# Size 23 stepper motor with cable

**Who and why**
- We build benchtop positioning machines and have their motors made under contract. We need a two-phase stepper motor, with its cable, that our fitters bolt on and plug in.

**Performance**
- 200 full steps a turn
- Holding torque 1.1 N m with both phases on
- Speed to 3,000 rpm, with 0.25 N m left there
- Front shaft takes 90 N sideways at its middle and 58 N along it, either way, mounted in any position

**Supply**
- Existing 48 V chopper drive: 2.7 A rms, 3.8 A peak a phase
- At most 10 W of heat at standstill; body below 90 °C in 40 °C air
- Windings can be regrouped for a stronger drive without opening the motor
- Must not disturb sensor wiring nearby

**Fit**
- NEMA 23 face: 57.2 mm square, four 5.1 mm holes on a 47.14 mm square, pilot 38.1 x 1.6 mm
- Shafts 6.35 mm (+0/-0.013): front 20.6 mm long, rear at least 16 mm
- Optional encoder on the rear: two 4-40 UNC holes, 46 mm apart. Only the shaft may stand behind the rear face
- Body at most 90 mm long; 1.4 kg with cable

**Cable**
- Reaches 250 mm, ends in the drive's four-way, 5.08 mm pitch connector
- Replaceable without opening the motor; survives a 50 N pull

**Environment**
- Indoors, dry, some dust; no washdown

**Business**
- 20,000 a year
- Cost aim: 45 euros, cable included

**Design reasoning**

**What the axis asks of the motor**

A two-phase motor makes four full steps per rotor tooth, so 200 steps need 50 teeth: 360 / (50 x 4) = 1.8 degrees. At 3,000 rpm the current alternates at 50 x 50 = 2,500 Hz, which calls for thin sheets and few turns. The side load acts 10.3 mm ahead of the mounting face. With the shaft upright, a rotor of about 0.3 kg adds 3 N to the thrust, making 61 N.

**Design decisions**

1. **Enough magnet for the torque.** I choose a hybrid rotor: toothed steel packs with axially magnetised rings between them.
   - One 26 x 12.3 mm ring has a face of 412 mm². Alone, it would have to feed all 44 mm of toothed steel.
   - Two rings, each between two 11 mm packs, double the magnet face for the same steel. They oppose each other, so the middle packs have the same polarity; a 1 mm aluminium spacer parts them.
   - The rotor is 51 mm long in a 52 mm stator, which leaves room for both caps within 90 mm.

2. **A 0.06 mm air gap.** Hot bearing play, run-out and side load take an estimated 0.035 mm of it.
   - The usual layout has finished caps located on the stack. Cast locating pegs need 0.1 mm of play, more than the whole gap. Ground spigots would do, but they add precise fits to every cap, against the cost aim.
   - So the caps go on with rough bores. The stator is filled with resin, then one 30.01 mm bore is cut and lapped through caps, resin and teeth.
   - Both bearings must then match that bore. A 6200 is 30 mm outside, and the rotor is ground to 29.89 mm. The bore sets the bearing size; the load does not.

3. **Thrust both ways without shimming.** The front bearing stops against a retaining ring. A wave spring behind the rear bearing pushes everything forward.
   - It gives (4.7 - 1.6) x 32 = 99 N. With 0.65 mm more room it still gives 78 N, above the 61 N needed.
   - The washer behind it is 1.2 mm thick. With 0.8 mm, a spring 15% weak would give only (4.7 - 2.65) x 32 x 0.85 = 56 N in the longest room.
   - Both ring grooves are cut in one chucking, and only the shaft and a 1 mm brass bushing space the bearings, so stack thickness doesn't enter.

4. **One rotor die for four packs.** Partner packs must stand half a tooth pitch apart.
   - Each sheet has a tab for the shaft's keyway, set a quarter pitch off the teeth. Turning a pack over gives the 3.6 degree offset.
   - The keyway is 3 mm with ±0.015 on each flank and the tab 2.98 mm. Play of 0.05 mm at about 5.7 mm radius is 0.5 degree, before the tab's own tolerance. Between packs that is 25 electrical degrees, which would leave 1.14 x cos 12.5° = 1.11 N m. So all packs must be pressed on against the same flank; the assembly order doesn't show this yet.
   - The packs are pressed on a 12.03 mm knurl.

5. **Stator iron and copper.** Eight poles at 45 degrees stand 6.25 tooth pitches apart, which gives the quarter-pitch step.
   - Poles are 4.4 mm wide. Behind each, a bolt hole leaves 2.3 mm of yoke, against the 2.2 mm that half the pole's flux needs.
   - Each coil has 20 turns of 0.71 mm wire, 0.12 ohm. Four in series make 0.47 ohm and an estimated 4.2 mH. More turns would hold more per ampere but choke the current at 2,500 Hz.

6. **Sixteen wire ends without hand wiring.** The winder wraps each end on a pin in the rear insulator. A ring-shaped board takes all the pins and leads them to an eight-pin header. Hand-spliced leads would save the board but cost labour on every motor. One insulator moulding serves both ends.

7. **Caps that leave the mounting corners free.** The body is an octagon, 56.4 mm over flats. A square one would cover the mounting holes.
   - Four M3 x 65 screws run from the front through the stack, with 4.8 mm of thread in the rear cap. Their heads lie 0.3 mm below the mounting face.
   - The caps are aluminium: zinc would weigh about 2.4 times as much. Resin carries coil heat to body and flange.

8. **A shaft that doesn't short the magnets.** It is austenitic stainless 303; magnetic steel would carry flux past the packs.
   - Where the 6.35 mm end meets its fillet, bending is 90 x 10.5 / 25.1 = 38 MPa. Full torque adds 1,140 / 50.3 = 23 MPa of shear.
   - The bearing centres are 63 mm apart, so the front one carries 90 x 79.3 / 63 = 113 N, against a static rating of about 2,300 N for a 6200.

9. **A cable that comes off and clears the encoder.** Leads cast into the resin would be cheaper, but a damaged cable would scrap the motor. A rear outlet would block the encoder.
   - A socket on top of the rear cap takes an eight-way latching plug. The latch ends 0.4 mm short of the rear face.
   - A heat-shrink boot grips the plug's lip and the braid, so a pull bypasses the contacts. At 60 N the socket's ramp sees 60 / (3.6 x 0.65) = 26 MPa.
   - Both ends of every half-winding leave the motor. Two crimps in the cable set the series connection. A clip-on ferrite encloses them and damps drive noise.

**Making, at 20,000 a year**

- Caps: die-cast A380, drilled; drafted 1.5 degrees outside and 3 inside.
- Stator and rotor sheets: stamped from 0.5 mm M400-50A. Rotor sheets interlock in the die.
- Insulators: moulded PA6-GF30. Socket: moulded PBT-GF30 V0.
- Board: two-layer FR4, 1.6 mm.
- Shaft: turned, knurled, milled and ground.
- Spacer, bushing and washer: stamped. Labels: die-cut film.
- Bought: bearings, magnets, spring, rings, screws, pins, header and all cable pieces.

**Assembly**

1. Stack and weld 104 stator sheets; push in both insulators and press in the pins.
2. Wind, wrap and dip-solder the coils.
3. Join board, header and socket; lay the board on its posts and solder the pins.
4. Fit the caps and drive the screws.
5. Fill with resin round an arbor. Cut face, pilot, bore and grooves in one chucking; lap, wash and paint.
6. Press the packs on the shaft, with magnets and spacer between them. Grind, wash, magnetise, then add bushing and bearings.
7. Fit the front ring, slide the rotor in from the rear, then add spring, washer and rear ring.
8. Test and label the motor, fit the motor plug, then braid, boot, ties, sleeves, crimps, drive plug and ferrite.

For service, plug and boot come off together once the latch is lifted. The rotor comes out after the rear ring. The potted winding can't be repaired.

**Check against the brief**

- 200 steps: met.
- Holding 1.1 N m: to be tested; estimate 1.14 with both phases, and only 1.06 with one.
- 3,000 rpm with 0.25 N m: to be tested; estimate 0.3.
- Side load 90 N: met. With full torque the shaft sees √(38² + 3 x 23²) = 55 MPa before stress concentration. A notch factor of about 1.6 at the fillet makes that 88 MPa, against at least 200 for 303 in yield or fatigue.
- Thrust 58 N in any position: met. Preload in the longest room is (4.7 - 2.25) x 32 = 78 N, and still 67 N with a spring 15% weak, against 61. The price is slightly more bearing drag.
- Drive current and voltage: met. 2.7 A through 0.47 ohm needs 1.3 V at rest.
- Heat below 10 W: to be tested. 2 x 2.7² x 0.47 = 6.9 W cold, about 9 W hot.
- Body below 90 °C: to be tested; estimate 76 at rest. Iron loss at 2,500 Hz adds to this and has to be worked out.
- Regrouping: met, with a cable that is crimped for parallel coils.
- Interference: to be tested.
- NEMA face: met, 57.2 mm square, 5.1 mm holes on 47.14 mm, pilot 38.1 x 1.6 mm. Shafts: met, 6.35 +0/-0.013 mm, front 20.6 and rear 19 mm long. Encoder holes: met, 4-40 UNC, 46 mm apart.
- Nothing behind the rear face but the shaft: met once the plug is on; the latch bends about 0.3 mm past that face while the plug goes on or off.
- Length: met, 79 mm. Mass: estimate 1.2 kg, to be weighed.
- Cable reach: met, about 300 mm. Four-way, 5.08 mm connector: met. Replaceable: met. Pull of 50 N: to be tested on the boot's glue.
- Dust: to be tested. There is no shaft seal, only bearing shields and the rear washer.
- Cost: not costed; prices must be summed against the 45 euros before release. Rough-bored castings, shared insulators and one rotor die serve it.

Trade-offs I accept: the small gap demands clean assembly; detent torque is an estimated 0.09 N m, which makes microsteps less even. Still open: neighbouring coils leave the winding needle only about 1.3 mm, with 0.77 mm of wire inside it, to be proved on the winder. If no needle passes, the coils need thinner wire or fewer turns.

design.py (build123d, millimetres) builds the pieces and their assembly, and ends with product, the parts list, where each made piece names the folder of its shop programs. Its other words: bodies: what moves as one, the first standing still; joins: how the copies of a body hold; joints: a tree, each at 0 in the pose drawn; flexible: thin and springy; cables: drawn only; order: each copy with the way it comes from, and how far; show: about six seconds of the product at work; stands: false if it is held, hung or bolted down; mounted: what a wall, door or bench holds; part_of: the larger machine; in_place: wound, tied or threaded where it sits; yearly: how many are made in a year; spec: the ratings, loads, sizes and flows of such a product; drives: what moves each axis; tools: tool points with their payload; tolerances: datums, sizes and fits that matter, by piece. Part 1 of 2:

FILE: design.py
import functools
import math

from build123d import *


# Two-stack hybrid stepper motor, 1.8 degrees a step, with its harness.
# Motor pieces are built about the shaft: z runs rearward, y is up, and a place
# that ends in _AT is counted from the mounting face.

# Mounting face, NEMA 23
FLANGE, FLANGE_T, FLANGE_R = 57.2, 4.8, 3
MOUNT_SQUARE, MOUNT_HOLE = 47.14, 5.1
PILOT_D, PILOT_H = 38.1, 1.6
UNDERCUT_W, UNDERCUT_H = 0.6, 0.2  # at the pilot's root, so that the flange seats on a sharp-edged bore
SHAFT_D, SHAFT_OUT = 6.35, 20.6
SHAFT_BAND = [-0.013, 0]  # NEMA's limits, so that a hub bored 1/4 inch slides on either end
REAR_SHAFT_OUT = 19

# Body
BODY, BODY_R = 56.4, 1.5  # over the flats of the octagon; its corners
FRONT_CAP_L, STACK_L, REAR_CAP_L = 11.5, 52, 15.5
REAR_CAP_AT = FRONT_CAP_L + STACK_L
BODY_L = REAR_CAP_AT + REAR_CAP_L
# One bore, 30 H6, is bored and lapped through caps, resin and teeth after potting, so both bearing seats are true to the teeth.
BORE = 30.01
EDGE, REAR_LEAD_IN = 0.3, 0.5  # lead-in on bores and pilot; where the rotor goes in

# Through screws, ISO 4762, tightened to 0.8 N m with thread-locking compound
SCREW_SQUARE = 36
SCREW_CIRCLE = SCREW_SQUARE / math.sqrt(2)
SCREW_D, SCREW_PITCH, SCREW_L, SCREW_HOLE = 3, 0.5, 65, 3.3
SCREW_HEAD_D, SCREW_HEAD_H, SCREW_KEY = 5.5, 3, 2.5
COUNTERBORE_D, COUNTERBORE_L = 6, 3.3
SCREW_PAD_D, SCREW_PAD_H = 8.4, 1.7  # inside the front cap, under each counterbore
TAP_L, TAP_DRILL_L = 6, 8

# Die-cast caps
OUTSIDE_DRAFT, INSIDE_DRAFT = 1.5, 3
CAP_WALL, CAP_FLOOR, CAP_FILLET = 2, 2.8, 0.8
BOSS_R, CHAMBER_R = 2.55, 2  # round each screw and peg; they lead the cap over the insulator's rim
PEG_D, PEG_L, PEG_LEAD_IN = 3.1, 2.5, 0.5  # two cast pegs centre and clock a cap in the stack's spare bolt holes, with 0.1 of play
PEGS = [(side * SCREW_CIRCLE, 0) for side in (1, -1)]
HUB_D, RESIN_RING = 33, 0.7  # the bearing hub stops short of the stack
REAR_EDGE_R = 1
ENCODER_SPAN, ENCODER_D, ENCODER_PITCH = 46, 2.845, 0.635  # two 4-40 UNC holes for an encoder
ENCODER_HOLES = [(side * ENCODER_SPAN / 2, 0) for side in (1, -1)]
ENCODER_TAP_L, ENCODER_DRILL_L, ENCODER_BOSS_D, ENCODER_BOSS_H = 3.6, 4.7, 6, 3.6
FILL_D, FILL_HOLES = 2.5, [(0, -24.2), (0, 20)]  # the resin needle reaches through the first and the stack, air leaves by the second

# Laminations
SHEET = 0.5
STATOR_SHEETS = round(STACK_L / SHEET)  # the stack is gauged, and made up to its length by a sheet more or less
POLES, POLE_TEETH, ROTOR_TEETH = 8, 6, 50
POLE_ANGLE, TOOTH_ANGLE = 360 / POLES, 360 / ROTOR_TEETH
POLE_W, SHOE_BACK, SHOE_TIP, YOKE = 4.4, 16.9, 17.6, 22.6  # the last three from the axis
SLOT_MOUTH, SLOT_R = 1.6, 0.3
GROOVE_W, GROOVE_FLOOR_W, GROOVE_SIDE, GROOVE_H = 1.15, 0.65, 0.35, 0.8
AIR_GAP = 0.06  # the outer rings' play when hot takes 0.021 of it, run-out 0.008, and the rated side load 0.006
ROTOR_D = BORE - 2 * AIR_GAP
ROTOR_BORE, ROTOR_GROOVE_H = 12, 0.9
ROTOR_BORE_BAND = [-0.035, 0.015]  # the punch is made to size and wears smaller, so every pack is tight on the knurl
PILOT_HOLE, INTERLOCK_CIRCLE = 2, 10  # two holes guide the strip through the die
INTERLOCKS, INTERLOCK_D, INTERLOCK_H, INTERLOCK_GRIP = 4, 2, 0.25, 0.02  # half-sheared pegs lock the sheets into packs in the die
KEYWAY_W, KEYWAY_FLOOR = 3, 5.2  # the floor from the axis
KEYWAY_BAND = 0.015  # plus or minus on each flank: the keyway alone sets the packs' teeth to each other
TAB_W, TAB_TIP, TAB_NOTCH = 2.98, 5.35, 0.6  # a sheet's tab in the keyway, and the notch on each side of it
TAB_TURN = TOOTH_ANGLE / 4  # from the tab to a groove: the teeth of a pack that is turned over stand half a pitch on

# Rotor
SECTION_SHEETS = 22  # the packs are gauged and matched, so that the rotor's length holds within 0.3
SECTION_L = SECTION_SHEETS * SHEET
MAGNET_D, MAGNET_BORE, MAGNET_T = 26, 12.3, 3
SPACER_T = 1
ROTOR_L = 4 * SECTION_L + 2 * MAGNET_T + SPACER_T
ROTOR_AT = FRONT_CAP_L + (STACK_L - ROTOR_L) / 2
PAIR_AT = [ROTOR_AT, ROTOR_AT + 2 * SECTION_L + MAGNET_T + SPACER_T]
SECTION_AT = [at + k * (SECTION_L + MAGNET_T) for at in PAIR_AT for k in (0, 1)]
SECTION_OVER = [False, True, True, False]  # north, south, south, north
COLLAR_D, COLLAR_T = 14, 1.5  # on the shaft: the packs stop on one side of it, the front bearing on the other
CORE_END_AT = ROTOR_AT + ROTOR_L + 0.5  # the rear shoulder stands clear of the packs, so the shaft alone spaces the bearings
BUSHING_D, BUSHING_BORE, BUSHING_T = 15, 10.1, 1  # it widens that shoulder for the rear bearing

# Bearings 6200-ZZ with C3 clearance, DIN 472 retaining rings and the preload
BEARING_BORE, BEARING_D, BEARING_W = 10, 30, 9
INNER_RACE_D, SHIELD_BORE, SHIELD_D, OUTER_RACE_BORE, SHIELD_SUNK = 16.4, 17.2, 23.6, 24.6, 0.3
CRIMP_D, CRIMP_NOTCHES, CRIMP_NOTCH_W = 25.8, 12, 0.3  # the shield's notched rim
BALL_D, BALL_CIRCLE, BALL_PLAY = 4.76, 10, 0.02
COLLAR_AT = ROTOR_AT - COLLAR_T
FRONT_BEARING_AT = COLLAR_AT - BEARING_W
REAR_BEARING_AT = CORE_END_AT + BUSHING_T
RING_T, RING_BACK, RING_LUG, RING_EYE, RING_GAP = 1.2, 3, 4.4, 2, 6
RING_GROOVE_D, RING_GROOVE_W = 31.4, 1.3
RING_TURN = 42  # of its gap, from straight down
# Both grooves are cut in one chucking of the potted stator, so no sheet's thickness enters the spring's room. Bearings, rings and
# turning can make it 0.1 shorter or 0.65 longer: the spring then gives 102 to 78 N, against 61 N of rated thrust and rotor's weight.
WAVE_D, WAVE_BORE, WAVE_T, WAVE_H = 29.6, 24.7, 0.38, 1.6  # two turns, crest to crest; 4.7 high when free, 99 N as fitted
WAVES = 3.5  # in a turn
WAVE_PRESS = 0.3
WASHER_D, WASHER_BORE, WASHER_T = 29.8, 9, 1.2  # thick enough that a spring 15% weak still holds the rated thrust
WAVE_AT = REAR_BEARING_AT + BEARING_W
WASHER_AT = WAVE_AT + WAVE_H
REAR_RING_AT = WASHER_AT + WASHER_T
FRONT_GROOVE_AT = FRONT_BEARING_AT - RING_T  # each ring bears on the outer wall of its groove
REAR_GROOVE_AT = REAR_RING_AT + RING_T - RING_GROOVE_W

# Shaft
JOURNAL_D = 10.004  # 10 k5: the fit takes about 0.005 of the bearings' 0.008 to 0.023 of clearance, and heat 0.002
KNURL_D = 12.03  # straight knurl under the rotor, over its ground crests
RELIEF_W, RELIEF_H = 0.8, 0.2  # at each ground shoulder
JOURNAL_OUT, SHOULDER_R, SHAFT_CHAMFER = 0.5, 0.8, 0.4
CENTRE_D = 1.6
SHAFT_END_AT = BODY_L + REAR_SHAFT_OUT
FRONT_SHOULDER_AT, REAR_SHOULDER_AT = FRONT_BEARING_AT - JOURNAL_OUT, WAVE_AT + JOURNAL_OUT

# Insulators
LINER_T, LINER_PLAY, LINER_DRAFT, LIP_W = 1, 0.1, 0.5, 12
LINER_L = (STACK_L - SHEET) / 2
BRIDGE_T, BRIDGE_R, RIM_H = 0.8, 0.6, 5
POST_CIRCLE, POST_D, POST_H, POST_PIN_D, POST_PIN_H = 24.9, 2.4, 6.4, 1.3, 1.9
POST_ANGLES = [side + k * POLE_ANGLE / 2 for side in (0, 180) for k in (-1, 1)]

# Terminal pins in the rear insulator, two behind each pole
TERMINAL_D, TERMINAL_L, TERMINAL_POINT = 0.8, 8, 0.25
TERMINAL_GRIP = 0.01  # light, so that the boss doesn't craze; the knurl on the pin's foot cuts in and holds it
COIL_START, COIL_END = [(22.8, side * 5.08) for side in (1, -1)]
TERMINAL_BOSS_D, TERMINAL_BOSS_H, TERMINAL_FOOT = 2.6, 3.6, 0.9
WIRE_SLOT_Y, WIRE_SLOT_W = 3.45, 1.1  # the start goes down through the rim, and lies under the layers

# Coils: five layers of four turns
# As wound the layers nest, and leave the needle 1.3 between two coils; here they lie square
WIRE_D, WIRE_PITCH, LAYERS, LAYER_TURNS = 0.71, 0.77, 5, 4
FIRST_TURN = (20.9, 3.9)  # where it runs along the pole
COIL_HALF_L, COIL_R = STACK_L / 2 + BRIDGE_T + WIRE_PITCH / 2, 1  # of the first layer
WRAPS, WRAP_R, WRAP_H = 2, (TERMINAL_D + WIRE_D) / 2, TERMINAL_BOSS_H + WIRE_D  # each end round its pin

# Termination board and its 2.54 header
BOARD_T, BOARD_W, BOARD_BORE, BOARD_NOTCH_R, BOARD_R = 1.6, 51, 34.2, 3.15, 1
NEEDLE_NOTCH_R = 2.3
BOARD_AT = REAR_CAP_AT + POST_H
POST_HOLE, TERMINAL_HOLE, PIN_HOLE = 1.6, 1.05, 1
WAYS, WAY_PITCH, PIN, PIN_ROW = 8, 2.54, 0.64, 24.2
PIN_TAIL, PIN_BACK, PIN_OUT = 3, 1.5, 6
PIN_XS = [(k - (WAYS - 1) / 2) * WAY_PITCH for k in range(WAYS)]
PINS_AT = BOARD_AT + BOARD_T + WAY_PITCH / 2

# Socket in the rear cap: built with z up from the top of the body, about the row of pins
SOCKET_W, SOCKET_D, SOCKET_H, SOCKET_R, SOCKET_DRAFT = 24, 8.4, 7, 0.8, 0.5
LEDGE_H, LEDGE_EDGE_R, LEDGE_L = 0.8, 0.4, PINS_AT - REAR_CAP_AT
TONGUE_W, TONGUE_H, SOCKET_WALL = 22.8, 2.2, 1.3
SOCKET_FLOOR = PIN_ROW + PIN_BACK + WAY_PITCH - BODY / 2
SOCKET_PLAY, NOTCH_PLAY, POCKET_R = 0.1, 0.2, 0.25
POCKET_LEAD_IN = 0.8  # at 30 degrees, round the keyway too
RAMP_W, RAMP_OUT, RAMP_FOOT, RAMP_LAND, RAMP_L = 3.6, 0.7, 1.9, 0.4, 2.4  # on the rear wall, for the plug's latch

# Eight-way latching crimp plug, with heights from the socket's foot
PLUG_W, PLUG_D, PLUG_H = 20.8, 4.9, 14.4
PLUG_FLANGE_T, PLUG_WAIST_H = 0.9, 3
PLUG_WAIST, PLUG_LIP = (22, 6.6, 1.5), (24, 8.4, 2.4)  # width, depth, corners: the boot shrinks in under the lip
PLUG_FLANGE_FOOT = SOCKET_H + SOCKET_PLAY
PLUG_WAIST_FOOT = PLUG_FLANGE_FOOT + PLUG_FLANGE_T
# The latch is a loop that hangs behind the socket. It rides over the ramp with 7 N, at a strain of 2.8%, and then bears a pull
# of 60 N at 26 MPa on the ramp. A fingernail under its lip frees it, and plug and boot come off together.
LOOP_W, LOOP_T, LOOP_BAR, LOOP_LIP, LOOP_PLAY = 12, 0.8, 1.6, 0.8, 0.05
KEY_X, KEY_W, KEY_H = 5, 1.6, 0.6
CONTACT_W, CONTACT_D, CONTACT_H, CONTACT_FOOT = 1.8, 2.6, 10, 1

# Blank labels of polyester film
LABEL_T = 0.1
TOP_LABEL_W, TOP_LABEL_L, TOP_LABEL_R = 21.5, 16.5, 0.5
SIDE_LABEL_L, SIDE_LABEL_LEG, SIDE_LABEL_R = 19, 21.5, 1.5  # each leg runs on from the corner's bend
LABEL_END_AT = REAR_CAP_AT - 0.25

# Harness, in the product's frame: its middle line, and sizes by the distance along it
AXIS_H = FLANGE / 2
HARNESS_LINE = [(0, PINS_AT, 78), (0.5, 72.3, 84), (2.5, 71.3, 90), (5.5, 69.5, 96), (9.5, 66, 103), (14.5, 61, 108),
                (21.5, 52.5, 109.5), (27.5, 43.5, 107.5), (32.5, 34.5, 102), (36.5, 24, 91.5), (40, 14, 80.5),
                (45.5, 0.5, 65.5), (51, -12, 50.5), (56.5, -23, 35.5), (61.5, -30.5, 24), (68, -36.5, 16),
                (76.5, -40, 13), (83.5, -41, 12.5), (90.5, -39.5, 12.5), (98, -34, 14)]
LEAD_D = 1.6  # 22 AWG, 125 C; seven lie round the eighth
LEAD_CIRCLE = LEAD_D / 2 / math.sin(math.pi / 7)
BRAID_T = 0.35
GRIPPED_D = round(2 * LEAD_CIRCLE + LEAD_D + 2 * BRAID_T, 1)  # boot, ties and sleeves draw the braid down on the leads
BRAID = [(12, GRIPPED_D), (28, GRIPPED_D), (36, 7.2), (48, 6.7), (60, 6.3), (68, GRIPPED_D), (72, GRIPPED_D), (86, 7.6), (100, GRIPPED_D),
         (104, GRIPPED_D), (120, 7.8), (140, 9.4), (160, 9.8), (176, 9.4), (192, 9), (196, 8.4), (200, GRIPPED_D), (228, GRIPPED_D)]  # along, across
# The boot's lining soaks through the braid and grips 12 of the leads' length, so a pull goes by boot, lip and latch, not by the contacts.
BOOT_T = 1.15
BOOT_BELL = [(AXIS_H + BODY / 2 + PLUG_WAIST_FOOT, 24.8, 9.6, 0, 6), (66.5, 26.2, 10.9, 0.2, 5.5), (68.5, 26.8, 12, 0.6, 5),
             (71, 26.8, 13.2, 1.1, 4.2), (74, 26.4, 13.8, 1.4, 3.8), (77, 25.8, 13.2, 1.2, 3.4), (79.5, 23.2, 11.6, 0.7, 2.9),
             (81.8, 18.4, 10, 0.4, 2.4)]  # height, width, depth, lean of the belly, fullness
BOOT_NECK = [(6.3, 12.6, 9.2), (9, 9.6, 8.6), (12, 8.5, 8.4), (15, 8.3, 8.3), (18, 8.3, 8.3), (21, 8.3, 8.3),
             (24, 8.4, 8.4), (27.5, 9, 9)]  # along, width, depth
TIES = [(70, 195), (102, 85)]  # along, turn of the head
TIE_W, TIE_T, TIE_HEAD = 2.5, 1, (5, 4.7, 3.6)
SLEEVED_D = GRIPPED_D + 0.04
MARKER = (200, 214, 7.4)  # from, to, across
GREY_SLEEVE = (214.1, 231, 7.8)
BLACK_SLEEVE_D = 9

FERRITE_W, FERRITE_L, FERRITE_WALL, FERRITE_R, FERRITE_BORE = 28, 32, 1.2, 0.6, 13
FERRITE_MIDDLE, FERRITE_YAW, FERRITE_ROLL = (121.5, -19.3), -59.5, -8.5
FINGER_GAP, FINGER_SLIT, WINDOW_H = 5.8, 0.8, 4.6
HINGE_D, HINGE_L, HINGE_SPAN = 1.6, 4, 24
LATCH = (13, 28, 0.8)
CORE_SLOT, CORE_SLOT_Y, CORE_SLOT_SPAN = (2.4, 3), 2.5, 18  # where catches hold the cores
SPRING_TAB, SPRING_TAB_Y, SPRING_SLIT = (7, 4.5), 9, 0.4
LEADS_LOW = 1  # the bundle enters below the middle
SPLICE_D, SPLICE_L, SPLICES = 4.4, 10, [(2.7, -1, 2.7), (-2.7, -1, 2.7)]

# Four-way drive plug, 5.08 pitch, lying behind the ferrite
DRIVE_WAYS, DRIVE_PITCH = 4, 5.08
DRIVE_PLUG_W, DRIVE_PLUG_T, DRIVE_PLUG_L, DRIVE_PLUG_KEY = 21, 6.4, 23, 1.5
DRIVE_RIB, DRIVE_CONTACT_D, DRIVE_CONTACT_BORE, DRIVE_CONTACT_L = (1.2, 2, 12), 3, 2.1, 17
DRIVE_PLUG_PLACE, DRIVE_PLUG_TILT = (-6.5, 43, -4.7), -55  # in the ferrite's frame
DRIVE_XS = [(k - (DRIVE_WAYS - 1) / 2) * DRIVE_PITCH for k in range(DRIVE_WAYS)]

UP = (Align.CENTER, Align.CENTER, Align.MIN)
DOWN = (Align.CENTER, Align.CENTER, Align.MAX)


def slope(degrees):
    return math.tan(math.radians(degrees))


def turned(point, degrees):
    c, s = math.cos(math.radians(degrees)), math.sin(math.radians(degrees))
    return (point[0] * c - point[1] * s, point[0] * s + point[1] * c)


def octagon_corners(flats):
    return [turned((flats / 2, flats / 2 * slope(POLE_ANGLE / 2)), k * POLE_ANGLE) for k in range(POLES)]


def octagon(flats, radius=0):
    with BuildSketch() as outline:
        Polygon(*octagon_corners(flats), align=None)
        if radius:
            fillet(outline.vertices(), radius)
    return outline.sketch


def screw_places():
    return [turned((SCREW_CIRCLE, 0), 45 + 90 * k) for k in range(4)]


def flat_ring(outside, bore, thickness):
    with BuildPart() as ring:
        with BuildSketch():
            Circle(outside / 2)
            Circle(bore / 2, mode=Mode.SUBTRACT)
        extrude(amount=thickness)
    return ring.part


def drafted(corners, low, high, draft, radius=0):
    """A prism that has these corners (anticlockwise) at z = 0, and narrows upward by the draft."""
    points = [Vector(corner) for corner in corners]
    inward = [Vector(0, 0, 1).cross(b - a).normalized() for a, b in zip(points, points[1:] + points[:1])]
    leans = [(a + b) / (1 + a.dot(b)) * slope(draft) + Vector(0, 0, 1) for a, b in zip(inward[-1:] + inward, inward)]
    with BuildPart() as prism:
        loft([Face(Wire.make_polygon([point + lean * z for point, lean in zip(points, leans)])) for z in (low, high)], ruled=True)
        if radius:
            fillet(prism.edges().filter_by(lambda edge: abs(edge.tangent_at().Z) > 0.9), radius)
    return prism.part


# ---------------------------------------------------------------- caps

def chamber(depth, pads, pad_d, pad_h):
    """The room for the end turns, from a cap's rim at z = 0 up to its floor, which has pads behind its holes."""
    with BuildPart() as room:
        with BuildSketch() as mouth:
            add(octagon(BODY - 2 * CAP_WALL))
            with Locations(*screw_places(), *PEGS):
                Circle(BOSS_R, mode=Mode.SUBTRACT)
            fillet(mouth.vertices(), CHAMBER_R)
        extrude(amount=depth, taper=INSIDE_DRAFT)
        with Locations((0, 0, RESIN_RING)):
            length = depth - RESIN_RING
            Cone(HUB_D / 2, HUB_D / 2 + length * slope(INSIDE_DRAFT), length, align=UP, mode=Mode.SUBTRACT)
        fillet(room.edges().group_by(Axis.Z)[-1], CAP_FILLET)
        with Locations(*[(x, y, depth) for x, y in pads]):
            Cone(pad_d / 2, pad_d / 2 + pad_h * slope(2 * INSIDE_DRAFT), pad_h, align=DOWN, mode=Mode.SUBTRACT)
    return room.part


def front_chamber():
    return FRONT_RIM * chamber(FRONT_CAP_L - CAP_FLOOR, screw_places(), SCREW_PAD_D, SCREW_PAD_H)


def rear_chamber():
    return chamber(REAR_CAP_L - CAP_FLOOR, ENCODER_HOLES, ENCODER_BOSS_D, ENCODER_BOSS_H)


def cap_pegs():
    """They hang from a cap's rim at z = 0."""
    with BuildPart() as pegs:
        with Locations(*PEGS):
            Cone(PEG_D / 2 - PEG_L * slope(OUTSIDE_DRAFT), PEG_D / 2, PEG_L, align=DOWN)
        chamfer(pegs.edges().group_by(Axis.Z)[0], PEG_LEAD_IN)
    return pegs.part


def stator_bore():
    """The bore of the potted stator, with a lead-in at each end and the grooves for both retaining rings."""
    r, g = BORE / 2, RING_GROOVE_D / 2
    grooves = [corner for at in (FRONT_GROOVE_AT, REAR_GROOVE_AT) for corner in ((r, at), (g, at), (g, at + RING_GROOVE_W), (r, at + RING_GROOVE_W))]
    with BuildPart() as bore:
        with BuildSketch(Plane.XZ):
            Polygon((0, -PILOT_H), (r + EDGE, -PILOT_H), (r, EDGE - PILOT_H), *grooves,
                    (r, BODY_L - REAR_LEAD_IN), (r + REAR_LEAD_IN, BODY_L), (0, BODY_L), align=None)
        revolve(axis=Axis.Z)
    return bore.part


def front_cap_body(stock=0):
    """Flange, neck, pilot, chamber and pegs; the casting has stock on the faces that are turned."""
    neck_l = FRONT_CAP_L - FLANGE_T
    with BuildPart() as cap:
        with BuildSketch(Plane.XY.offset(-stock)):
            side = FLANGE + 2 * stock * slope(OUTSIDE_DRAFT)
            RectangleRounded(side, side, FLANGE_R)
        extrude(amount=FLANGE_T + stock, taper=OUTSIDE_DRAFT)
        with BuildSketch(Plane.XY.offset(FLANGE_T)):
            add(octagon(BODY + 2 * neck_l * slope(OUTSIDE_DRAFT), BODY_R + neck_l * slope(OUTSIDE_DRAFT)))
        extrude(amount=neck_l, taper=OUTSIDE_DRAFT)
        with BuildSketch(Plane.XY.offset(-stock).reverse()):
            Circle(PILOT_D / 2 + 1.5 * stock)
        extrude(amount=PILOT_H, taper=2 * INSIDE_DRAFT if stock else 0)
        add(front_chamber(), mode=Mode.SUBTRACT)
        add(FRONT_RIM * cap_pegs())
    return cap.part


@functools.cache
def make_front_cap():
    with BuildPart() as cap:
        add(front_cap_body())
        chamfer(cap.edges().group_by(Axis.Z)[0], EDGE)
        with BuildSketch(Plane.XZ) as undercut:
            root = PILOT_D / 2 - UNDERCUT_H
            Polygon((root, 0), (root, UNDERCUT_H - UNDERCUT_W), (root + 2 * UNDERCUT_H, -UNDERCUT_W - UNDERCUT_H), (root + 2 * UNDERCUT_H, 0), align=None)
            fillet(undercut.vertices().group_by(Axis.X)[0], UNDERCUT_H)
        revolve(axis=Axis.Z, mode=Mode.SUBTRACT)
        add(stator_bore(), mode=Mode.SUBTRACT)
        with GridLocations(MOUNT_SQUARE, MOUNT_SQUARE, 2, 2):
            Cylinder(MOUNT_HOLE / 2, FLANGE_T, align=UP, mode=Mode.SUBTRACT)
        with Locations(*screw_places()):
            Cylinder(SCREW_HOLE / 2, FRONT_CAP_L, align=UP, mode=Mode.SUBTRACT)
            Cylinder(COUNTERBORE_D / 2, COUNTERBORE_L, align=UP, mode=Mode.SUBTRACT)
    return cap.part


def socket_notch():
    """The notch in the rear cap's top wall, which the socket's tongue closes."""
    length = LEDGE_L + SOCKET_D / 2 - SOCKET_R
    with BuildPart() as notch:
        with BuildSketch(Plane.XZ.offset(-BODY / 2 + TONGUE_H + 1)):
            Trapezoid(TONGUE_W + 2 * NOTCH_PLAY, length + NOTCH_PLAY, 90 - OUTSIDE_DRAFT, align=(Align.CENTER, Align.MIN))
        extrude(amount=-TONGUE_H - 2)
    return notch.part


def rear_cap_outside():
    with BuildPart() as outside:
        with BuildSketch():
            add(octagon(BODY, BODY_R))
        extrude(amount=REAR_CAP_L, taper=OUTSIDE_DRAFT)
        fillet(outside.edges().group_by(Axis.Z)[-1], REAR_EDGE_R)
    return outside.part


@functools.cache
def make_rear_cap():
    """A cup, from its rim at z = 0."""
    with BuildPart() as cap:
        add(rear_cap_outside())
        add([rear_chamber(), socket_notch()], mode=Mode.SUBTRACT)
        add(cap_pegs())
        with Locations((0, 0, -REAR_CAP_AT)):
            add(stator_bore(), mode=Mode.SUBTRACT)
        with Locations(*screw_places()):
            Cylinder(SCREW_D / 2, TAP_L, align=UP, mode=Mode.SUBTRACT)
            Cylinder((SCREW_D - SCREW_PITCH) / 2, TAP_DRILL_L, align=UP, mode=Mode.SUBTRACT)
        with Locations(*[(x, y, REAR_CAP_L) for x, y in ENCODER_HOLES]):
            Cylinder(ENCODER_D / 2, ENCODER_TAP_L, align=DOWN, mode=Mode.SUBTRACT)
            Cylinder((ENCODER_D - ENCODER_PITCH) / 2, ENCODER_DRILL_L, align=DOWN, mode=Mode.SUBTRACT)
        with Locations(*[(x, y, REAR_CAP_L) for x, y in FILL_HOLES]):
            Cylinder(FILL_D / 2, CAP_FLOOR + 1, align=DOWN, mode=Mode.SUBTRACT)
    return cap.part


# ---------------------------------------------------------------- stator

def across_slot(half):
    """Corners beside the pole on +x, followed by their mirror images beside the next pole."""
    return half + [turned((x, -y), POLE_ANGLE) for x, y in reversed(half)]


def slot_corners():
    mouth = [turned((r, -SLOT_MOUTH / 2), POLE_ANGLE / 2) for r in (BORE / 2 - 1, SHOE_TIP)]
    corners = across_slot([*mouth, (SHOE_BACK, POLE_W / 2), (YOKE, POLE_W / 2)])
    return corners[:4] + [(YOKE, YOKE * slope(POLE_ANGLE / 2))] + corners[4:]


def groove_corners():
    r = BORE / 2
    half = [(r - 0.5, -GROOVE_W / 2), (r + GROOVE_SIDE, -GROOVE_W / 2), (r + GROOVE_H, -GROOVE_FLOOR_W / 2)]
    return half + [(x, -y) for x, y in reversed(half)]


def groove_angles():
    return [pole * POLE_ANGLE + (k - POLE_TEETH / 2 + 1) * TOOTH_ANGLE for pole in range(POLES) for k in range(POLE_TEETH - 1)]


@functools.cache
def stator_openings():
    """Bore, winding slots and the grooves between the teeth."""
    with BuildSketch() as slot:
        Polygon(*slot_corners(), align=None)
        fillet(slot.vertices(), SLOT_R)
    with BuildSketch() as openings:
        Circle(BORE / 2)
        with PolarLocations(0, POLES):
            add(slot.sketch)
        with Locations(*[Rot(0, 0, angle) for angle in groove_angles()]):
            Polygon(*groove_corners(), align=None)
    return openings.sketch


def make_stator_lamination():
    with BuildPart() as lamination:
        with BuildSketch():
            add(octagon(BODY, BODY_R))
            add(stator_openings(), mode=Mode.SUBTRACT)
            with PolarLocations(SCREW_CIRCLE, POLES):  # eight holes, so that sheets can be turned to even out the grain
                Circle(SCREW_HOLE / 2, mode=Mode.SUBTRACT)
        extrude(amount=SHEET)
    return lamination.part


def liner_corners(inset, mouth=False):
    """A winding slot between flat walls, drawn in by the inset."""
    flank, inner, outer = POLE_W / 2 + inset, SHOE_BACK + inset, YOKE - inset
    half = [(inner, flank), (outer, flank)]
    if mouth:
        half = [(SHOE_BACK - LINER_T / 2, LIP_W / 2), (inner, LIP_W / 2), *half]
    corners = across_slot(half)
    corners.insert(len(half), (outer, outer * slope(POLE_ANGLE / 2)))
    if not mouth:
        corners.append((inner, inner * slope(POLE_ANGLE / 2)))
    return corners


def coil_window(low, high):
    """The room in one liner, with the gap for the winding needle."""
    return drafted(liner_corners(LINER_PLAY + LINER_T, mouth=True), low, high, -LINER_DRAFT)


@functools.cache
def make_insulator():
    """It lies on the stack at z = 0; its eight liners reach to the stack's middle."""
    inner, outer = 2 * (SHOE_BACK + LINER_PLAY), 2 * (YOKE - LINER_PLAY)
    near, far = WIRE_SLOT_Y - WIRE_SLOT_W / 2, WIRE_SLOT_Y + WIRE_SLOT_W / 2
    inside, outside = YOKE - 2 * LINER_T, YOKE + TERMINAL_BOSS_D
    with BuildPart() as channel:  # for the end turns, between lips and rim
        add(drafted(octagon_corners(outer - 2 * LINER_T), BRIDGE_T, RIM_H, -LINER_DRAFT))
        add(drafted(octagon_corners(inner + 2 * LINER_T), BRIDGE_T, RIM_H, LINER_DRAFT), mode=Mode.SUBTRACT)
    with BuildPart() as insulator:
        add(drafted(octagon_corners(outer), 0, RIM_H, LINER_DRAFT))
        add(drafted(octagon_corners(inner), 0, RIM_H, -LINER_DRAFT), mode=Mode.SUBTRACT)
        with BuildSketch(Plane.XY.offset(TERMINAL_BOSS_H)), PolarLocations(0, POLES):  # the rim is low where the needle circles the pins
            Polygon(*across_slot([(inside, near + LINER_PLAY), (2 * YOKE, near + LINER_PLAY)]), align=None)
        extrude(amount=RIM_H, mode=Mode.SUBTRACT)
        with PolarLocations(0, POLES):
            add(drafted(liner_corners(LINER_PLAY), -LINER_L, 0, -LINER_DRAFT, SLOT_R))
            with Locations(COIL_START, COIL_END):
                Cone(TERMINAL_BOSS_D / 2, TERMINAL_BOSS_D / 2 - TERMINAL_BOSS_H * slope(LINER_DRAFT), TERMINAL_BOSS_H, align=UP)
        with Locations(*[turned((POST_CIRCLE, 0), angle) for angle in POST_ANGLES]):  # they carry and clock the board
            Cone(POST_D / 2, POST_D / 2 - POST_H * slope(LINER_DRAFT), POST_H, align=UP)
            with Locations((0, 0, POST_H)):
                Cone(POST_PIN_D / 2, POST_PIN_D / 2 - 0.1, POST_PIN_H, align=UP)
        add(channel.part, mode=Mode.SUBTRACT)
        with PolarLocations(0, POLES):
            add(coil_window(-LINER_L, RIM_H), mode=Mode.SUBTRACT)
        on_bridges = insulator.edges().filter_by_position(Axis.Z, BRIDGE_T - 0.01, BRIDGE_T + 0.01)
        fillet(on_bridges.filter_by(lambda edge: edge.length < YOKE - SHOE_BACK - LINER_T), BRIDGE_R)
        with PolarLocations(0, POLES):
            add(drafted([(inside, near), (outside, near), (outside, far), (inside, far)], TERMINAL_FOOT, RIM_H, -LINER_DRAFT), mode=Mode.SUBTRACT)
            with Locations(*[(x, y, TERMINAL_FOOT) for x, y in (COIL_START, COIL_END)]):
                Cylinder((TERMINAL_D - TERMINAL_GRIP) / 2, TERMINAL_BOSS_H, align=UP, mode=Mode.SUBTRACT)
    return insulator.part


@functools.cache
def make_terminal_pin():
    """Pointed at both ends: one is pressed into the insulator, the other leads the board."""
    with BuildPart() as pin:
        Cylinder(TERMINAL_D / 2, TERMINAL_L, align=UP)
        chamfer(pin.edges().filter_by(GeomType.CIRCLE), TERMINAL_POINT)
    return pin.part


def wrap(pin, first, way):
    """The corners of a wire's turns round a terminal pin, upward from the corner at that angle."""
    return [(Vector(*pin, STACK_L / 2 + WRAP_H + k * WIRE_PITCH / 4) + Vector(turned((WRAP_R * math.sqrt(2), 0), first + way * 90 * k)),
             math.hypot(WRAP_R, WIRE_PITCH / 8)) for k in range(4 * WRAPS)]


def make_coil():
    """One pole's winding about the stack's middle, from its wrap on one terminal pin to its wrap on the other."""
    (x, y), face, bend = FIRST_TURN, STACK_L / 2, 0.7 * WIRE_D
    rim, top, floor = COIL_START[0] - WRAP_R, face + WRAP_H - WIRE_PITCH / 4, face + TERMINAL_FOOT + 0.65 * WIRE_D
    corners = wrap(COIL_START, 135, -1)[::-1] + [(Vector(p), bend) for p in ((rim, WIRE_SLOT_Y, top), (rim, WIRE_SLOT_Y, floor), (x, y, floor))]
    for layer in range(LAYERS):
        grown = layer * WIRE_PITCH
        for place in range(LAYER_TURNS)[::(-1) ** layer]:
            out, side, end = x - place * WIRE_PITCH, y + grown, COIL_HALF_L + grown
            turn = [(out, side, end), (out, side, -end), (out, -side, -end), (out, -side, end)]
            corners += [(Vector(p), COIL_R + grown) for p in (turn if layer or place else turn[1:])]
    corners[-1:] = [(Vector(out, -side, top), COIL_R), *wrap(COIL_END, -45, 1)]
    with BuildPart() as coil:
        with BuildLine() as wire:
            start = reached = (corners[0][0] + corners[1][0]) / 2
            for (before, _), (corner, radius), (after, _) in zip(corners, corners[1:], corners[2:]):
                way_in, way_out = (corner - before).normalized(), (after - corner).normalized()
                if (corner - way_in * radius - reached).length > 0.001:
                    Line(reached, corner - way_in * radius)
                reached = corner + way_out * radius
                TangentArc(corner - way_in * radius, reached, tangent=way_in)
        with BuildSketch(Plane(start, z_dir=corners[1][0] - start)):
            Circle(WIRE_D / 2)
        sweep(path=wire.line)
    return coil.part


def board_outline():
    with BuildSketch() as outline:
        add(octagon(BOARD_W))
        with Locations(*screw_places(), *PEGS):
            Circle(BOARD_NOTCH_R, mode=Mode.SUBTRACT)
        with Locations((0, -BOARD_W / 2)):
            Circle(NEEDLE_NOTCH_R, mode=Mode.SUBTRACT)
        fillet(outline.vertices(), BOARD_R)
        Circle(BOARD_BORE / 2, mode=Mode.SUBTRACT)
    return outline.sketch


@functools.cache
def make_board():
    with BuildPart() as board:
        with BuildSketch():
            add(board_outline())
            with Locations(*[turned((POST_CIRCLE, 0), angle) for angle in POST_ANGLES]):
                Circle(POST_HOLE / 2, mode=Mode.SUBTRACT)
            with PolarLocations(0, POLES), Locations(COIL_START, COIL_END):
                Circle(TERMINAL_HOLE / 2, mode=Mode.SUBTRACT)
            with Locations(*[(x, PIN_ROW) for x in PIN_XS]):
                Circle(PIN_HOLE / 2, mode=Mode.SUBTRACT)
        extrude(amount=BOARD_T)
    return board.part


@functools.cache
def make_header_pin():
    """On the board's top at z = 0; it turns to +y."""
    with BuildPart() as pin:
        with Locations((0, 0, WAY_PITCH / 2 + PIN / 2)):
            Box(PIN, PIN, PIN_TAIL + WAY_PITCH / 2 + PIN / 2, align=DOWN)
            Box(PIN, PIN_BACK + WAY_PITCH + PIN_OUT, PIN, align=(Align.CENTER, Align.MIN, Align.MAX))
    return pin.part


def make_header_bar():
    with BuildPart() as bar:
        with Locations((0, PIN_BACK)):
            Box(WAYS * WAY_PITCH, WAY_PITCH, WAY_PITCH, align=(Align.CENTER, Align.MIN, Align.MIN))
        with Locations(*[(x, 0) for x in PIN_XS]):
            add(make_header_pin(), mode=Mode.SUBTRACT)
    return bar.part


def socket_pocket():
    """The room for the plug, with its keyway and a lead-in round both."""
    x, y, key = PLUG_W / 2 + SOCKET_PLAY, PLUG_D / 2 + SOCKET_PLAY, KEY_W / 2 + SOCKET_PLAY
    corners = [(-x, -y), (x, -y), (x, y), (KEY_X + key, y), (KEY_X + key, y + KEY_H), (KEY_X - key, y + KEY_H), (KEY_X - key, y), (-x, y)]
    with BuildPart() as pocket:
        add(drafted(corners, SOCKET_FLOOR, SOCKET_H, -SOCKET_DRAFT, POCKET_R))
        with Locations((0, 0, SOCKET_H - POCKET_LEAD_IN)):
            add(drafted(corners, 0, POCKET_LEAD_IN, -30))
    return pocket.part


def ledge_hollow():
    """The socket is cored out under its ledge; the resin fills this and roots it."""
    with BuildPart() as hollow:
        with BuildSketch(Plane.XY.offset(-TONGUE_H)):
            with Locations((0, -LEDGE_L + SOCKET_WALL)):
                RectangleRounded(TONGUE_W - 2 * SOCKET_WALL, LEDGE_L - SOCKET_D / 2 - SOCKET_WALL, SOCKET_R, align=(Align.CENTER, Align.MIN))
        extrude(amount=TONGUE_H + LEDGE_H - SOCKET_WALL, taper=INSIDE_DRAFT)
    return hollow.part


@functools.cache
def make_socket():
    tongue_l, wall = LEDGE_L + SOCKET_D / 2 - SOCKET_R, SOCKET_D / 2
    with BuildPart() as socket:
        with BuildSketch():  # the ledge reaches forward to the stack
            with Locations((0, -LEDGE_L)):
                RectangleRounded(SOCKET_W, LEDGE_L, SOCKET_R, align=(Align.CENTER, Align.MIN))
        extrude(amount=LEDGE_H, taper=SOCKET_DRAFT)
        fillet(socket.edges().group_by(Axis.Z)[-1], LEDGE_EDGE_R)
        with BuildSketch():
            RectangleRounded(SOCKET_W, SOCKET_D, SOCKET_R)
        extrude(amount=SOCKET_H, taper=SOCKET_DRAFT)
        with BuildSketch():
            with Locations((0, -LEDGE_L)):
                Trapezoid(TONGUE_W, tongue_l, 90 - OUTSIDE_DRAFT, align=(Align.CENTER, Align.MIN))
        extrude(amount=-TONGUE_H)
        with BuildSketch(Plane.YZ):  # the ramp, with its catch square to the pull
            Polygon((wall - SOCKET_R, 0), (wall, 0), (wall, RAMP_FOOT), (wall + RAMP_OUT, RAMP_FOOT), (wall + RAMP_OUT, RAMP_FOOT + RAMP_LAND),
                    (wall - SOCKET_PLAY, RAMP_FOOT + RAMP_LAND + RAMP_L), (wall - SOCKET_R, RAMP_FOOT + RAMP_LAND + RAMP_L), align=None)
        extrude(amount=RAMP_W / 2, both=True)
        add([ledge_hollow(), socket_pocket()], mode=Mode.SUBTRACT)
        Box(WAYS * WAY_PITCH + 2 * SOCKET_PLAY, WAY_PITCH + 2 * SOCKET_PLAY, 2 * TONGUE_H, mode=Mode.SUBTRACT)  # for the header's bar
    return socket.part


def winding_room():
    # What one coil and its two pins take up, about the stack's middle; the resin between its wires is left out
    (x, y), build, face = FIRST_TURN, (LAYERS - 0.5) * WIRE_PITCH, STACK_L / 2
    inner, outer = x - (LAYER_TURNS - 0.5) * WIRE_PITCH, YOKE - LINER_T / 2
    with BuildPart() as room:
        with BuildSketch(Plane.YZ.offset(inner)):
            RectangleRounded(2 * (y + build), 2 * (COIL_HALF_L + build), COIL_R + build - WIRE_PITCH)
        extrude(amount=outer - inner)
        with BuildSketch(Plane.XY.offset(face + LINER_PLAY)):  # the two leads
            with Locations((inner, -y - build)):
                Rectangle(COIL_END[0] + WRAP_R - inner, y + build + COIL_END[1], align=(Align.MIN, Align.MIN))
            with Locations((x, WIRE_SLOT_Y - WIRE_PITCH / 2)):
                Rectangle(COIL_START[0] - x, COIL_START[1] - WIRE_SLOT_Y, align=(Align.MIN, Align.MIN))
        extrude(amount=WRAP_H + WIRE_PITCH / 2)
        with Locations(*[(*pin, face + TERMINAL_FOOT / 2) for pin in (COIL_START, COIL_END)]):
            Cylinder(WRAP_R + 0.55 * WIRE_PITCH, POST_H, align=UP)
            Cylinder(TERMINAL_D / 2, TERMINAL_FOOT / 2 + TERMINAL_L, align=UP)
    return room.part


def make_potting():
    """The resin that fills both chambers, the slots, two spare bolt holes and the gaps between the teeth, as it is after lapping."""
    with BuildPart() as resin:
        with Locations((0, 0, REAR_CAP_AT)):
            add([rear_chamber(), socket_notch()])
        with Locations(SOCKET * Pos(0, -LEDGE_L, -TONGUE_H)):
            Box(SOCKET_W, REAR_CAP_L, 2 * TONGUE_H, align=(Align.CENTER, Align.MIN, Align.MIN), mode=Mode.SUBTRACT)
        add(SOCKET * ledge_hollow())
        with BuildSketch(Plane.XY.offset(FRONT_CAP_L)):
            add(stator_openings())
            with PolarLocations(SCREW_CIRCLE, 2, start_angle=90):
                Circle(SCREW_HOLE / 2)
        extrude(amount=STACK_L)
        add(front_chamber())
        with Locations(*[(x, y, BODY_L) for x, y in FILL_HOLES]):
            Cylinder(FILL_D / 2, CAP_FLOOR + 1, align=DOWN)
        Cylinder(BORE / 2, BODY_L, align=UP, mode=Mode.SUBTRACT)
        with Locations(FRONT_RIM, REAR_RIM):
            add(make_insulator(), mode=Mode.SUBTRACT)
        with Locations(*COILS):
            add(winding_room(), mode=Mode.SUBTRACT)
        add([BOARD * make_board(), HEADER * make_header_bar(), *[place * make_header_pin() for place in HEADER_PINS]], mode=Mode.SUBTRACT)
    return resin.part.solids().sort_by(SortBy.VOLUME)[-1]


def make_screw():
    with BuildPart() as screw:
        Cylinder(SCREW_HEAD_D / 2, SCREW_HEAD_H, align=UP)
        chamfer(screw.edges().sort_by(Axis.Z)[-1], 0.25)
        Cylinder(SCREW_D / 2, SCREW_L, align=DOWN)
        chamfer(screw.edges().sort_by(Axis.Z)[0], 0.35)
        with BuildSketch(Plane.XY.offset(SCREW_HEAD_H)):
            RegularPolygon(SCREW_KEY / 2, 6, major_radius=False)
        extrude(amount=-0.55 * SCREW_HEAD_H, mode=Mode.SUBTRACT)
    return screw.part


# ---------------------------------------------------------------- rotor

def make_shaft():
    tip, journal, knurl, collar = SHAFT_D / 2, JOURNAL_D / 2, KNURL_D / 2, COLLAR_D / 2
    with BuildPart() as shaft:
        with BuildSketch(Plane.XZ) as half:
            Polygon((0, -SHAFT_OUT + CENTRE_D / 2), (CENTRE_D / 2, -SHAFT_OUT), (tip, -SHAFT_OUT), (tip, FRONT_SHOULDER_AT),
                    (journal, FRONT_SHOULDER_AT), (journal, COLLAR_AT), (collar, COLLAR_AT), (collar, ROTOR_AT), (knurl, ROTOR_AT),
                    (knurl, CORE_END_AT - EDGE), (knurl - EDGE, CORE_END_AT), (journal, CORE_END_AT), (journal, REAR_SHOULDER_AT),
                    (tip, REAR_SHOULDER_AT), (tip, SHAFT_END_AT), (CENTRE_D / 2, SHAFT_END_AT), (0, SHAFT_END_AT - CENTRE_D / 2), align=None)
            at_tip = half.vertices().filter_by(lambda v: abs(v.X - tip) < 0.001).sort_by(Axis.Y)
            fillet(at_tip[1:3], SHOULDER_R)
            chamfer([at_tip[0], at_tip[-1]], SHAFT_CHAMFER)
            at_journal = half.vertices().filter_by(lambda v: abs(v.X - journal) < 0.001).sort_by(Axis.Y)
            chamfer([at_journal[0], at_journal[-1]], SHAFT_CHAMFER)
            with Locations((journal, COLLAR_AT - RELIEF_W), (knurl, ROTOR_AT), (journal, CORE_END_AT)):
                Rectangle(2 * RELIEF_H, RELIEF_W, align=(Align.CENTER, Align.MIN), mode=Mode.SUBTRACT)
        revolve(axis=Axis.Z)
        with Locations((0, KEYWAY_FLOOR, COLLAR_AT)):  # the keyway runs out over both journals
            Box(KEYWAY_W, collar, CORE_END_AT - COLLAR_AT, align=(Align.CENTER, Align.MIN, Align.MIN), mode=Mode.SUBTRACT)
    return shaft.part


def interlock_places():
    return [turned((INTERLOCK_CIRCLE, 0), (k + 0.5) * 360 / INTERLOCKS) for k in range(INTERLOCKS)]


@functools.cache
def rotor_outline():
    """Teeth, bore and pilot holes, with the tab at +y."""
    with BuildSketch() as outline:
        Circle(ROTOR_D / 2)
        with PolarLocations(ROTOR_D / 2, ROTOR_TEETH, start_angle=90 + TAB_TURN):
            SlotOverall(2 * ROTOR_GROOVE_H, GROOVE_W, mode=Mode.SUBTRACT)
        Circle(ROTOR_BORE / 2, mode=Mode.SUBTRACT)
        with Locations((0, TAB_TIP)):
            Rectangle(TAB_W, ROTOR_BORE / 4, align=(Align.CENTER, Align.MIN))
            with GridLocations(TAB_W + TAB_NOTCH, 0, 2, 1):
                SlotOverall(2 * (ROTOR_BORE / 2 + TAB_NOTCH / 2 - TAB_TIP), TAB_NOTCH, rotation=90, mode=Mode.SUBTRACT)
        with PolarLocations(INTERLOCK_CIRCLE, 2):
            Circle(PILOT_HOLE / 2, mode=Mode.SUBTRACT)
    return outline.sketch


def make_rotor_lamination():
    with BuildPart() as lamination:
        extrude(rotor_outline(), amount=SHEET)
        with Locations(*interlock_places()):
            Cylinder(INTERLOCK_D / 2, INTERLOCK_H, align=UP, mode=Mode.SUBTRACT)
            with Locations((0, 0, SHEET)):
                Cylinder((INTERLOCK_D + INTERLOCK_GRIP) / 2, INTERLOCK_H, align=UP)
    return lamination.part


def make_rotor_end_lamination():
    """It ends a pack: holes take the last pegs, so that the pack's face is flat."""
    with BuildPart() as lamination:
        extrude(rotor_outline(), amount=SHEET)
        with Locations(*interlock_places()):
            Cylinder(INTERLOCK_D / 2, SHEET, align=UP, mode=Mode.SUBTRACT)
    return lamination.part


def make_magnet():
    with BuildPart() as magnet:
        add(flat_ring(MAGNET_D, MAGNET_BORE, MAGNET_T))
        chamfer(magnet.edges().filter_by(GeomType.CIRCLE), EDGE)
    return magnet.part


def make_rotor_spacer():
    return flat_ring(MAGNET_D, MAGNET_BORE, SPACER_T)


def make_bushing():
    return flat_ring(BUSHING_D, BUSHING_BORE, BUSHING_T)


def make_inner_race():
    with BuildPart() as race:
        add(flat_ring(INNER_RACE_D, BEARING_BORE, BEARING_W))
        chamfer(race.edges().filter_by(GeomType.CIRCLE).group_by(SortBy.RADIUS)[0], 0.5)
        with Locations((0, 0, BEARING_W / 2)):
            Torus(BALL_CIRCLE, BALL_D / 2 + BALL_PLAY, mode=Mode.SUBTRACT)
    return race.part


def make_outer_race():
    with BuildPart() as race:
        add(flat_ring(BEARING_D, INNER_RACE_D + 0.1, BEARING_W))
        chamfer(race.edges().filter_by(GeomType.CIRCLE).group_by(SortBy.RADIUS)[-1], EDGE)
        for face in (Plane.XY, Plane.XY.offset(BEARING_W).reverse()):
            with Locations(face):
                Cylinder(OUTER_RACE_BORE / 2, SHIELD_SUNK, align=UP, mode=Mode.SUBTRACT)
                Cylinder(SHIELD_BORE / 2, 3 * SHIELD_SUNK, align=UP, mode=Mode.SUBTRACT)
                add(flat_ring(OUTER_RACE_BORE, SHIELD_D, 2 * SHIELD_SUNK), mode=Mode.SUBTRACT)  # the shield's rolled seam
                Cylinder(CRIMP_D / 2, SHIELD_SUNK / 2, align=UP, mode=Mode.SUBTRACT)
                with PolarLocations(OUTER_RACE_BORE / 2, CRIMP_NOTCHES):
                    Box(CRIMP_D - OUTER_RACE_BORE - CRIMP_NOTCH_W, CRIMP_NOTCH_W, 1.5 * SHIELD_SUNK, align=UP, mode=Mode.SUBTRACT)
        with Locations((0, 0, BEARING_W / 2)):
            Cylinder(SHIELD_D / 2, BEARING_W - 8 * SHIELD_SUNK, mode=Mode.SUBTRACT)
            Torus(BALL_CIRCLE, BALL_D / 2)
    return race.part


def make_retaining_ring():
    """As sprung into its groove, with the gap at -y."""
    outer = RING_GROOVE_D / 2
    reach, across = outer - RING_LUG + RING_EYE, RING_GAP / 2 + RING_EYE
    lug_turn = math.degrees(math.asin(across / reach))
    with BuildPart() as ring:
        with BuildSketch() as flat:
            Circle(outer + RING_BACK)
            with Locations((0, -0.2 * RING_BACK)):  # it thins toward the lugs
                Circle(outer - 0.8 * RING_BACK, mode=Mode.SUBTRACT)
            with Locations(Rot(0, 0, lug_turn) * Pos(-RING_GAP / 4, -outer)):
                Rectangle(2 * RING_EYE + RING_GAP / 2, 2 * RING_LUG)
            mirror(about=Plane.YZ)
            Circle(outer, mode=Mode.INTERSECT)
            Rectangle(RING_GAP, 2 * outer, align=(Align.CENTER, Align.MAX), mode=Mode.SUBTRACT)
            fillet(flat.vertices(), 0.2 * RING_BACK)
            with Locations(*[turned((0, -reach), side * lug_turn) for side in (-1, 1)]):
                Circle(RING_EYE / 2, mode=Mode.SUBTRACT)
        extrude(amount=RING_T)
    return ring.part


def make_wave_spring():
    """One strip: half way along it climbs to the second turn, whose troughs stand on the first one's crests."""
    top, steps = WAVE_H + WAVE_PRESS - WAVE_T, 6
    rise = (top - WAVE_T - 0.02) / 2
    peaks = [k % 2 * rise for k in range(round(2 * WAVES))] + [top - k % 2 * rise for k in range(round(2 * WAVES))]
    heights = [a + (b - a) * (1 - math.cos(math.pi * k / steps)) / 2 for a, b in zip(peaks, peaks[1:]) for k in range(steps)] + peaks[-1:]
    rims = [Edge.make_spline([(*turned((d / 2, 0), k * 180 / WAVES / steps), z) for k, z in enumerate(heights)], parameters=list(range(len(heights))))
            for d in (WAVE_BORE, WAVE_D)]
    with BuildPart() as spring:
        extrude(Face.make_surface_from_curves(*rims), amount=WAVE_T, dir=(0, 0, 1))
    return spring.part


def make_rear_washer():
    return flat_ring(WASHER_D, WASHER_BORE, WASHER_T)

# ---------------------------------------------------------------- labels

def make_top_label():
    with BuildPart() as label:
        with BuildSketch():
            RectangleRounded(TOP_LABEL_W, TOP_LABEL_L, TOP_LABEL_R)
        extrude(amount=LABEL_T)
    return label.part


def make_side_label():
    """One leg lies on z = 0 toward -x, the other is folded down round a corner of the body."""
    fold = Axis((0, 0, -BODY_R), (0, 1, 0))
    with BuildPart() as leg:
        with BuildSketch() as flat:
            Rectangle(SIDE_LABEL_LEG, SIDE_LABEL_L, align=(Align.MAX, Align.CENTER))
            fillet(flat.vertices().group_by(Axis.X)[0], SIDE_LABEL_R)
        extrude(amount=LABEL_T)
    with BuildPart() as label:
        add(leg.part)
        revolve(leg.faces().sort_by(Axis.X)[-1], fold, POLE_ANGLE)
        add(leg.part.rotate(Axis.Z, 180).rotate(fold, POLE_ANGLE))
    return label.part


# ---------------------------------------------------------------- harness

@functools.cache
def harness_line():
    mouth = FERRITE * Pos(0, -FERRITE_L / 2, -LEADS_LOW)
    return Edge.make_spline([*map(Vector, HARNESS_LINE), mouth.position], [Vector(0, 0, 1), Plane(FERRITE).y_dir], scale=False)


@functools.cache
def harness_plane(along):
    """Square to the harness, and untwisted from the plug on."""
    line = harness_line()
    way = line.tangent_at(along / line.length)
    across = harness_plane(math.ceil(along / 2) * 2 - 2).x_dir if along > 0 else Vector(1, 0, 0)
    return Plane(line.position_at(along / line.length), across - way * across.dot(way), way)


def sleeve(rows, step=4):
    """A tube along the harness through rows of (along, outside, inside)."""
    start, end = rows[0][0], rows[-1][0]
    count = max(round((end - start) / step), 3)
    rings = []
    for k in range(count + 1):
        along = start + (end - start) * k / count
        a, b = next((a, b) for a, b in zip(rows, rows[1:]) if along <= b[0] + 1e-6)
        share = (along - a[0]) / (b[0] - a[0])
        rings.append((harness_plane(along), *(u + (v - u) * share for u, v in zip(a[1:], b[1:]))))
    outsides, insides = ([Wire.make_circle(ring[k] / 2, ring[0]) for ring in rings] for k in (1, 2))
    ends = [Face(outsides[k], [insides[k]]) for k in (0, -1)]
    with BuildPart() as tube:
        add(Solid(Shell([*Shell.make_loft(outsides).faces(), *Shell.make_loft(insides).faces(), *ends])).fix())
    return tube.part


def make_braid():
    return sleeve([(along, d, d - 2 * BRAID_T) for along, d in BRAID])


def make_marker():
    return sleeve([(along, MARKER[2], SLEEVED_D) for along in MARKER[:2]])


def make_grey_sleeve():
    return sleeve([(along, GREY_SLEEVE[2], SLEEVED_D) for along in GREY_SLEEVE[:2]])


def make_black_sleeve():
    """It laps the grey sleeve and ends at the ferrite."""
    lap, end = GREY_SLEEVE[1] - 2, harness_line().length - 0.05
    return sleeve([(along, BLACK_SLEEVE_D, GREY_SLEEVE[2] + 0.04) for along in (lap, end)])


def oval(plane, width, depth, fullness):
    def reach(v):
        return math.copysign(abs(v) ** (2 / fullness), v)
    points = [(width / 2 * reach(c), depth / 2 * reach(s)) for c, s in (turned((1, 0), a + 7.5) for a in range(0, 360, 15))]
    return Face(Wire([Edge.make_spline([plane.from_local_coords(p) for p in points], periodic=True, parameters=list(range(len(points) + 1)))]))


def make_boot():
    """Its foot is shrunk on the plug's head, where its lining fills the gaps; above that it is hollow."""
    rows = [(Plane((0, PINS_AT - lean, z)), w, d, n) for z, w, d, lean, n in BOOT_BELL]
    rows += [(harness_plane(along), w, d, 2) for along, w, d in BOOT_NECK]
    with BuildPart() as hollow:
        loft([oval(plane, w - 2 * BOOT_T, d - 2 * BOOT_T, n) for plane, w, d, n in rows])
        split(bisect_by=Plane(PLUG * Pos(0, 0, PLUG_H - BOOT_T)))
    with BuildPart() as boot:
        loft([oval(*row) for row in rows])
        add(hollow.part, mode=Mode.SUBTRACT)
        add(PLUG * plug_head(), mode=Mode.SUBTRACT)
    return boot.part


def make_cable_tie():
    """Drawn closed round the z axis, with its head at -x and the tail cut off."""
    r = GRIPPED_D / 2
    with BuildPart() as tie:
        with Locations((-r - TIE_HEAD[2] / 2 - TIE_T / 4, r - TIE_HEAD[0] / 2)):
            Box(TIE_HEAD[2], TIE_HEAD[0], TIE_HEAD[1])
            fillet(tie.edges().filter_by(Axis.X), TIE_T / 2)
            Box(TIE_HEAD[2], 1.5 * TIE_T, TIE_W + 0.4, mode=Mode.SUBTRACT)  # the slot with its pawl
            Box(TIE_HEAD[2], TIE_T, TIE_W)
        with BuildSketch():
            Circle(r + TIE_T)
            Circle(r, mode=Mode.SUBTRACT)
        extrude(amount=TIE_W / 2, both=True)
    return tie.part


def plug_head():
    """The waist and the lip over it."""
    with BuildPart() as head:
        with BuildSketch(Plane.XY.offset(PLUG_WAIST_FOOT)):
            RectangleRounded(*PLUG_WAIST)
        extrude(amount=PLUG_WAIST_H)
        with BuildSketch(Plane.XY.offset(PLUG_H)):
            RectangleRounded(*PLUG_LIP)
        extrude(amount=PLUG_WAIST_FOOT + PLUG_WAIST_H - PLUG_H)
    return head.part


def make_motor_plug():
    back, catch = SOCKET_D / 2 + LOOP_PLAY, RAMP_FOOT - SOCKET_PLAY
    tip = catch - LOOP_BAR
    with BuildPart() as plug:
        with BuildSketch(Plane.XY.offset(SOCKET_FLOOR)):  # the nose and its key
            Rectangle(PLUG_W, PLUG_D)
            with Locations((KEY_X, PLUG_D / 2)):
                Rectangle(KEY_W, KEY_H, align=(Align.CENTER, Align.MIN))
        extrude(amount=PLUG_FLANGE_FOOT - SOCKET_FLOOR)
        chamfer(plug.edges().group_by(Axis.Z)[0], EDGE)
        with BuildSketch(Plane.XY.offset(PLUG_FLANGE_FOOT)):
            RectangleRounded(SOCKET_W, SOCKET_D, SOCKET_R)
            Rectangle(LOOP_W, back + LOOP_T, align=(Align.CENTER, Align.MIN))
        extrude(amount=PLUG_FLANGE_T)
        add(plug_head())
        with BuildSketch(Plane.YZ):  # the latch, with a lead-in and the lip that lifts it
            Polygon((back, PLUG_FLANGE_FOOT), (back, tip + EDGE), (back + EDGE, tip), (back + LOOP_T, tip), (back + LOOP_T + LOOP_LIP, tip + LOOP_LIP),
                    (back + LOOP_T + LOOP_LIP, catch), (back + LOOP_T, catch), (back + LOOP_T, PLUG_FLANGE_FOOT), align=None)
        extrude(amount=LOOP_W / 2, both=True)
        with Locations((0, back, catch)):
            Box(RAMP_W + 2 * EDGE, 2 * LOOP_T, RAMP_LAND + RAMP_L + EDGE, align=UP, mode=Mode.SUBTRACT)
        with Locations(*[(x, 0, SOCKET_FLOOR) for x in PIN_XS]):
            Box(1.5 * PIN, 1.5 * PIN, CONTACT_FOOT, align=UP, mode=Mode.SUBTRACT)
            with Locations((0, 0, CONTACT_FOOT)):
                Box(CONTACT_W, CONTACT_D, PLUG_H, align=UP, mode=Mode.SUBTRACT)
    return plug.part


def make_motor_contact():
    with BuildPart() as contact:
        Box(CONTACT_W, CONTACT_D, CONTACT_H, align=UP)
        Box(PIN - 0.02, PIN - 0.02, PIN_OUT, align=UP, mode=Mode.SUBTRACT)  # it grips the pin
    return contact.part


def make_splice():
    """A closed crimp barrel for two leads, open toward -y."""
    with BuildPart() as splice:
        with BuildSketch(Plane.XZ):
            Circle(SPLICE_D / 2)
        extrude(amount=-SPLICE_L)
        fillet(splice.edges().sort_by(Axis.Y)[-1], SPLICE_D / 3)
        with BuildSketch(Plane.XZ):
            SlotOverall(2 * LEAD_D + 0.3, LEAD_D + 0.2)
        extrude(amount=-SPLICE_L / 3, mode=Mode.SUBTRACT)
    return splice.part
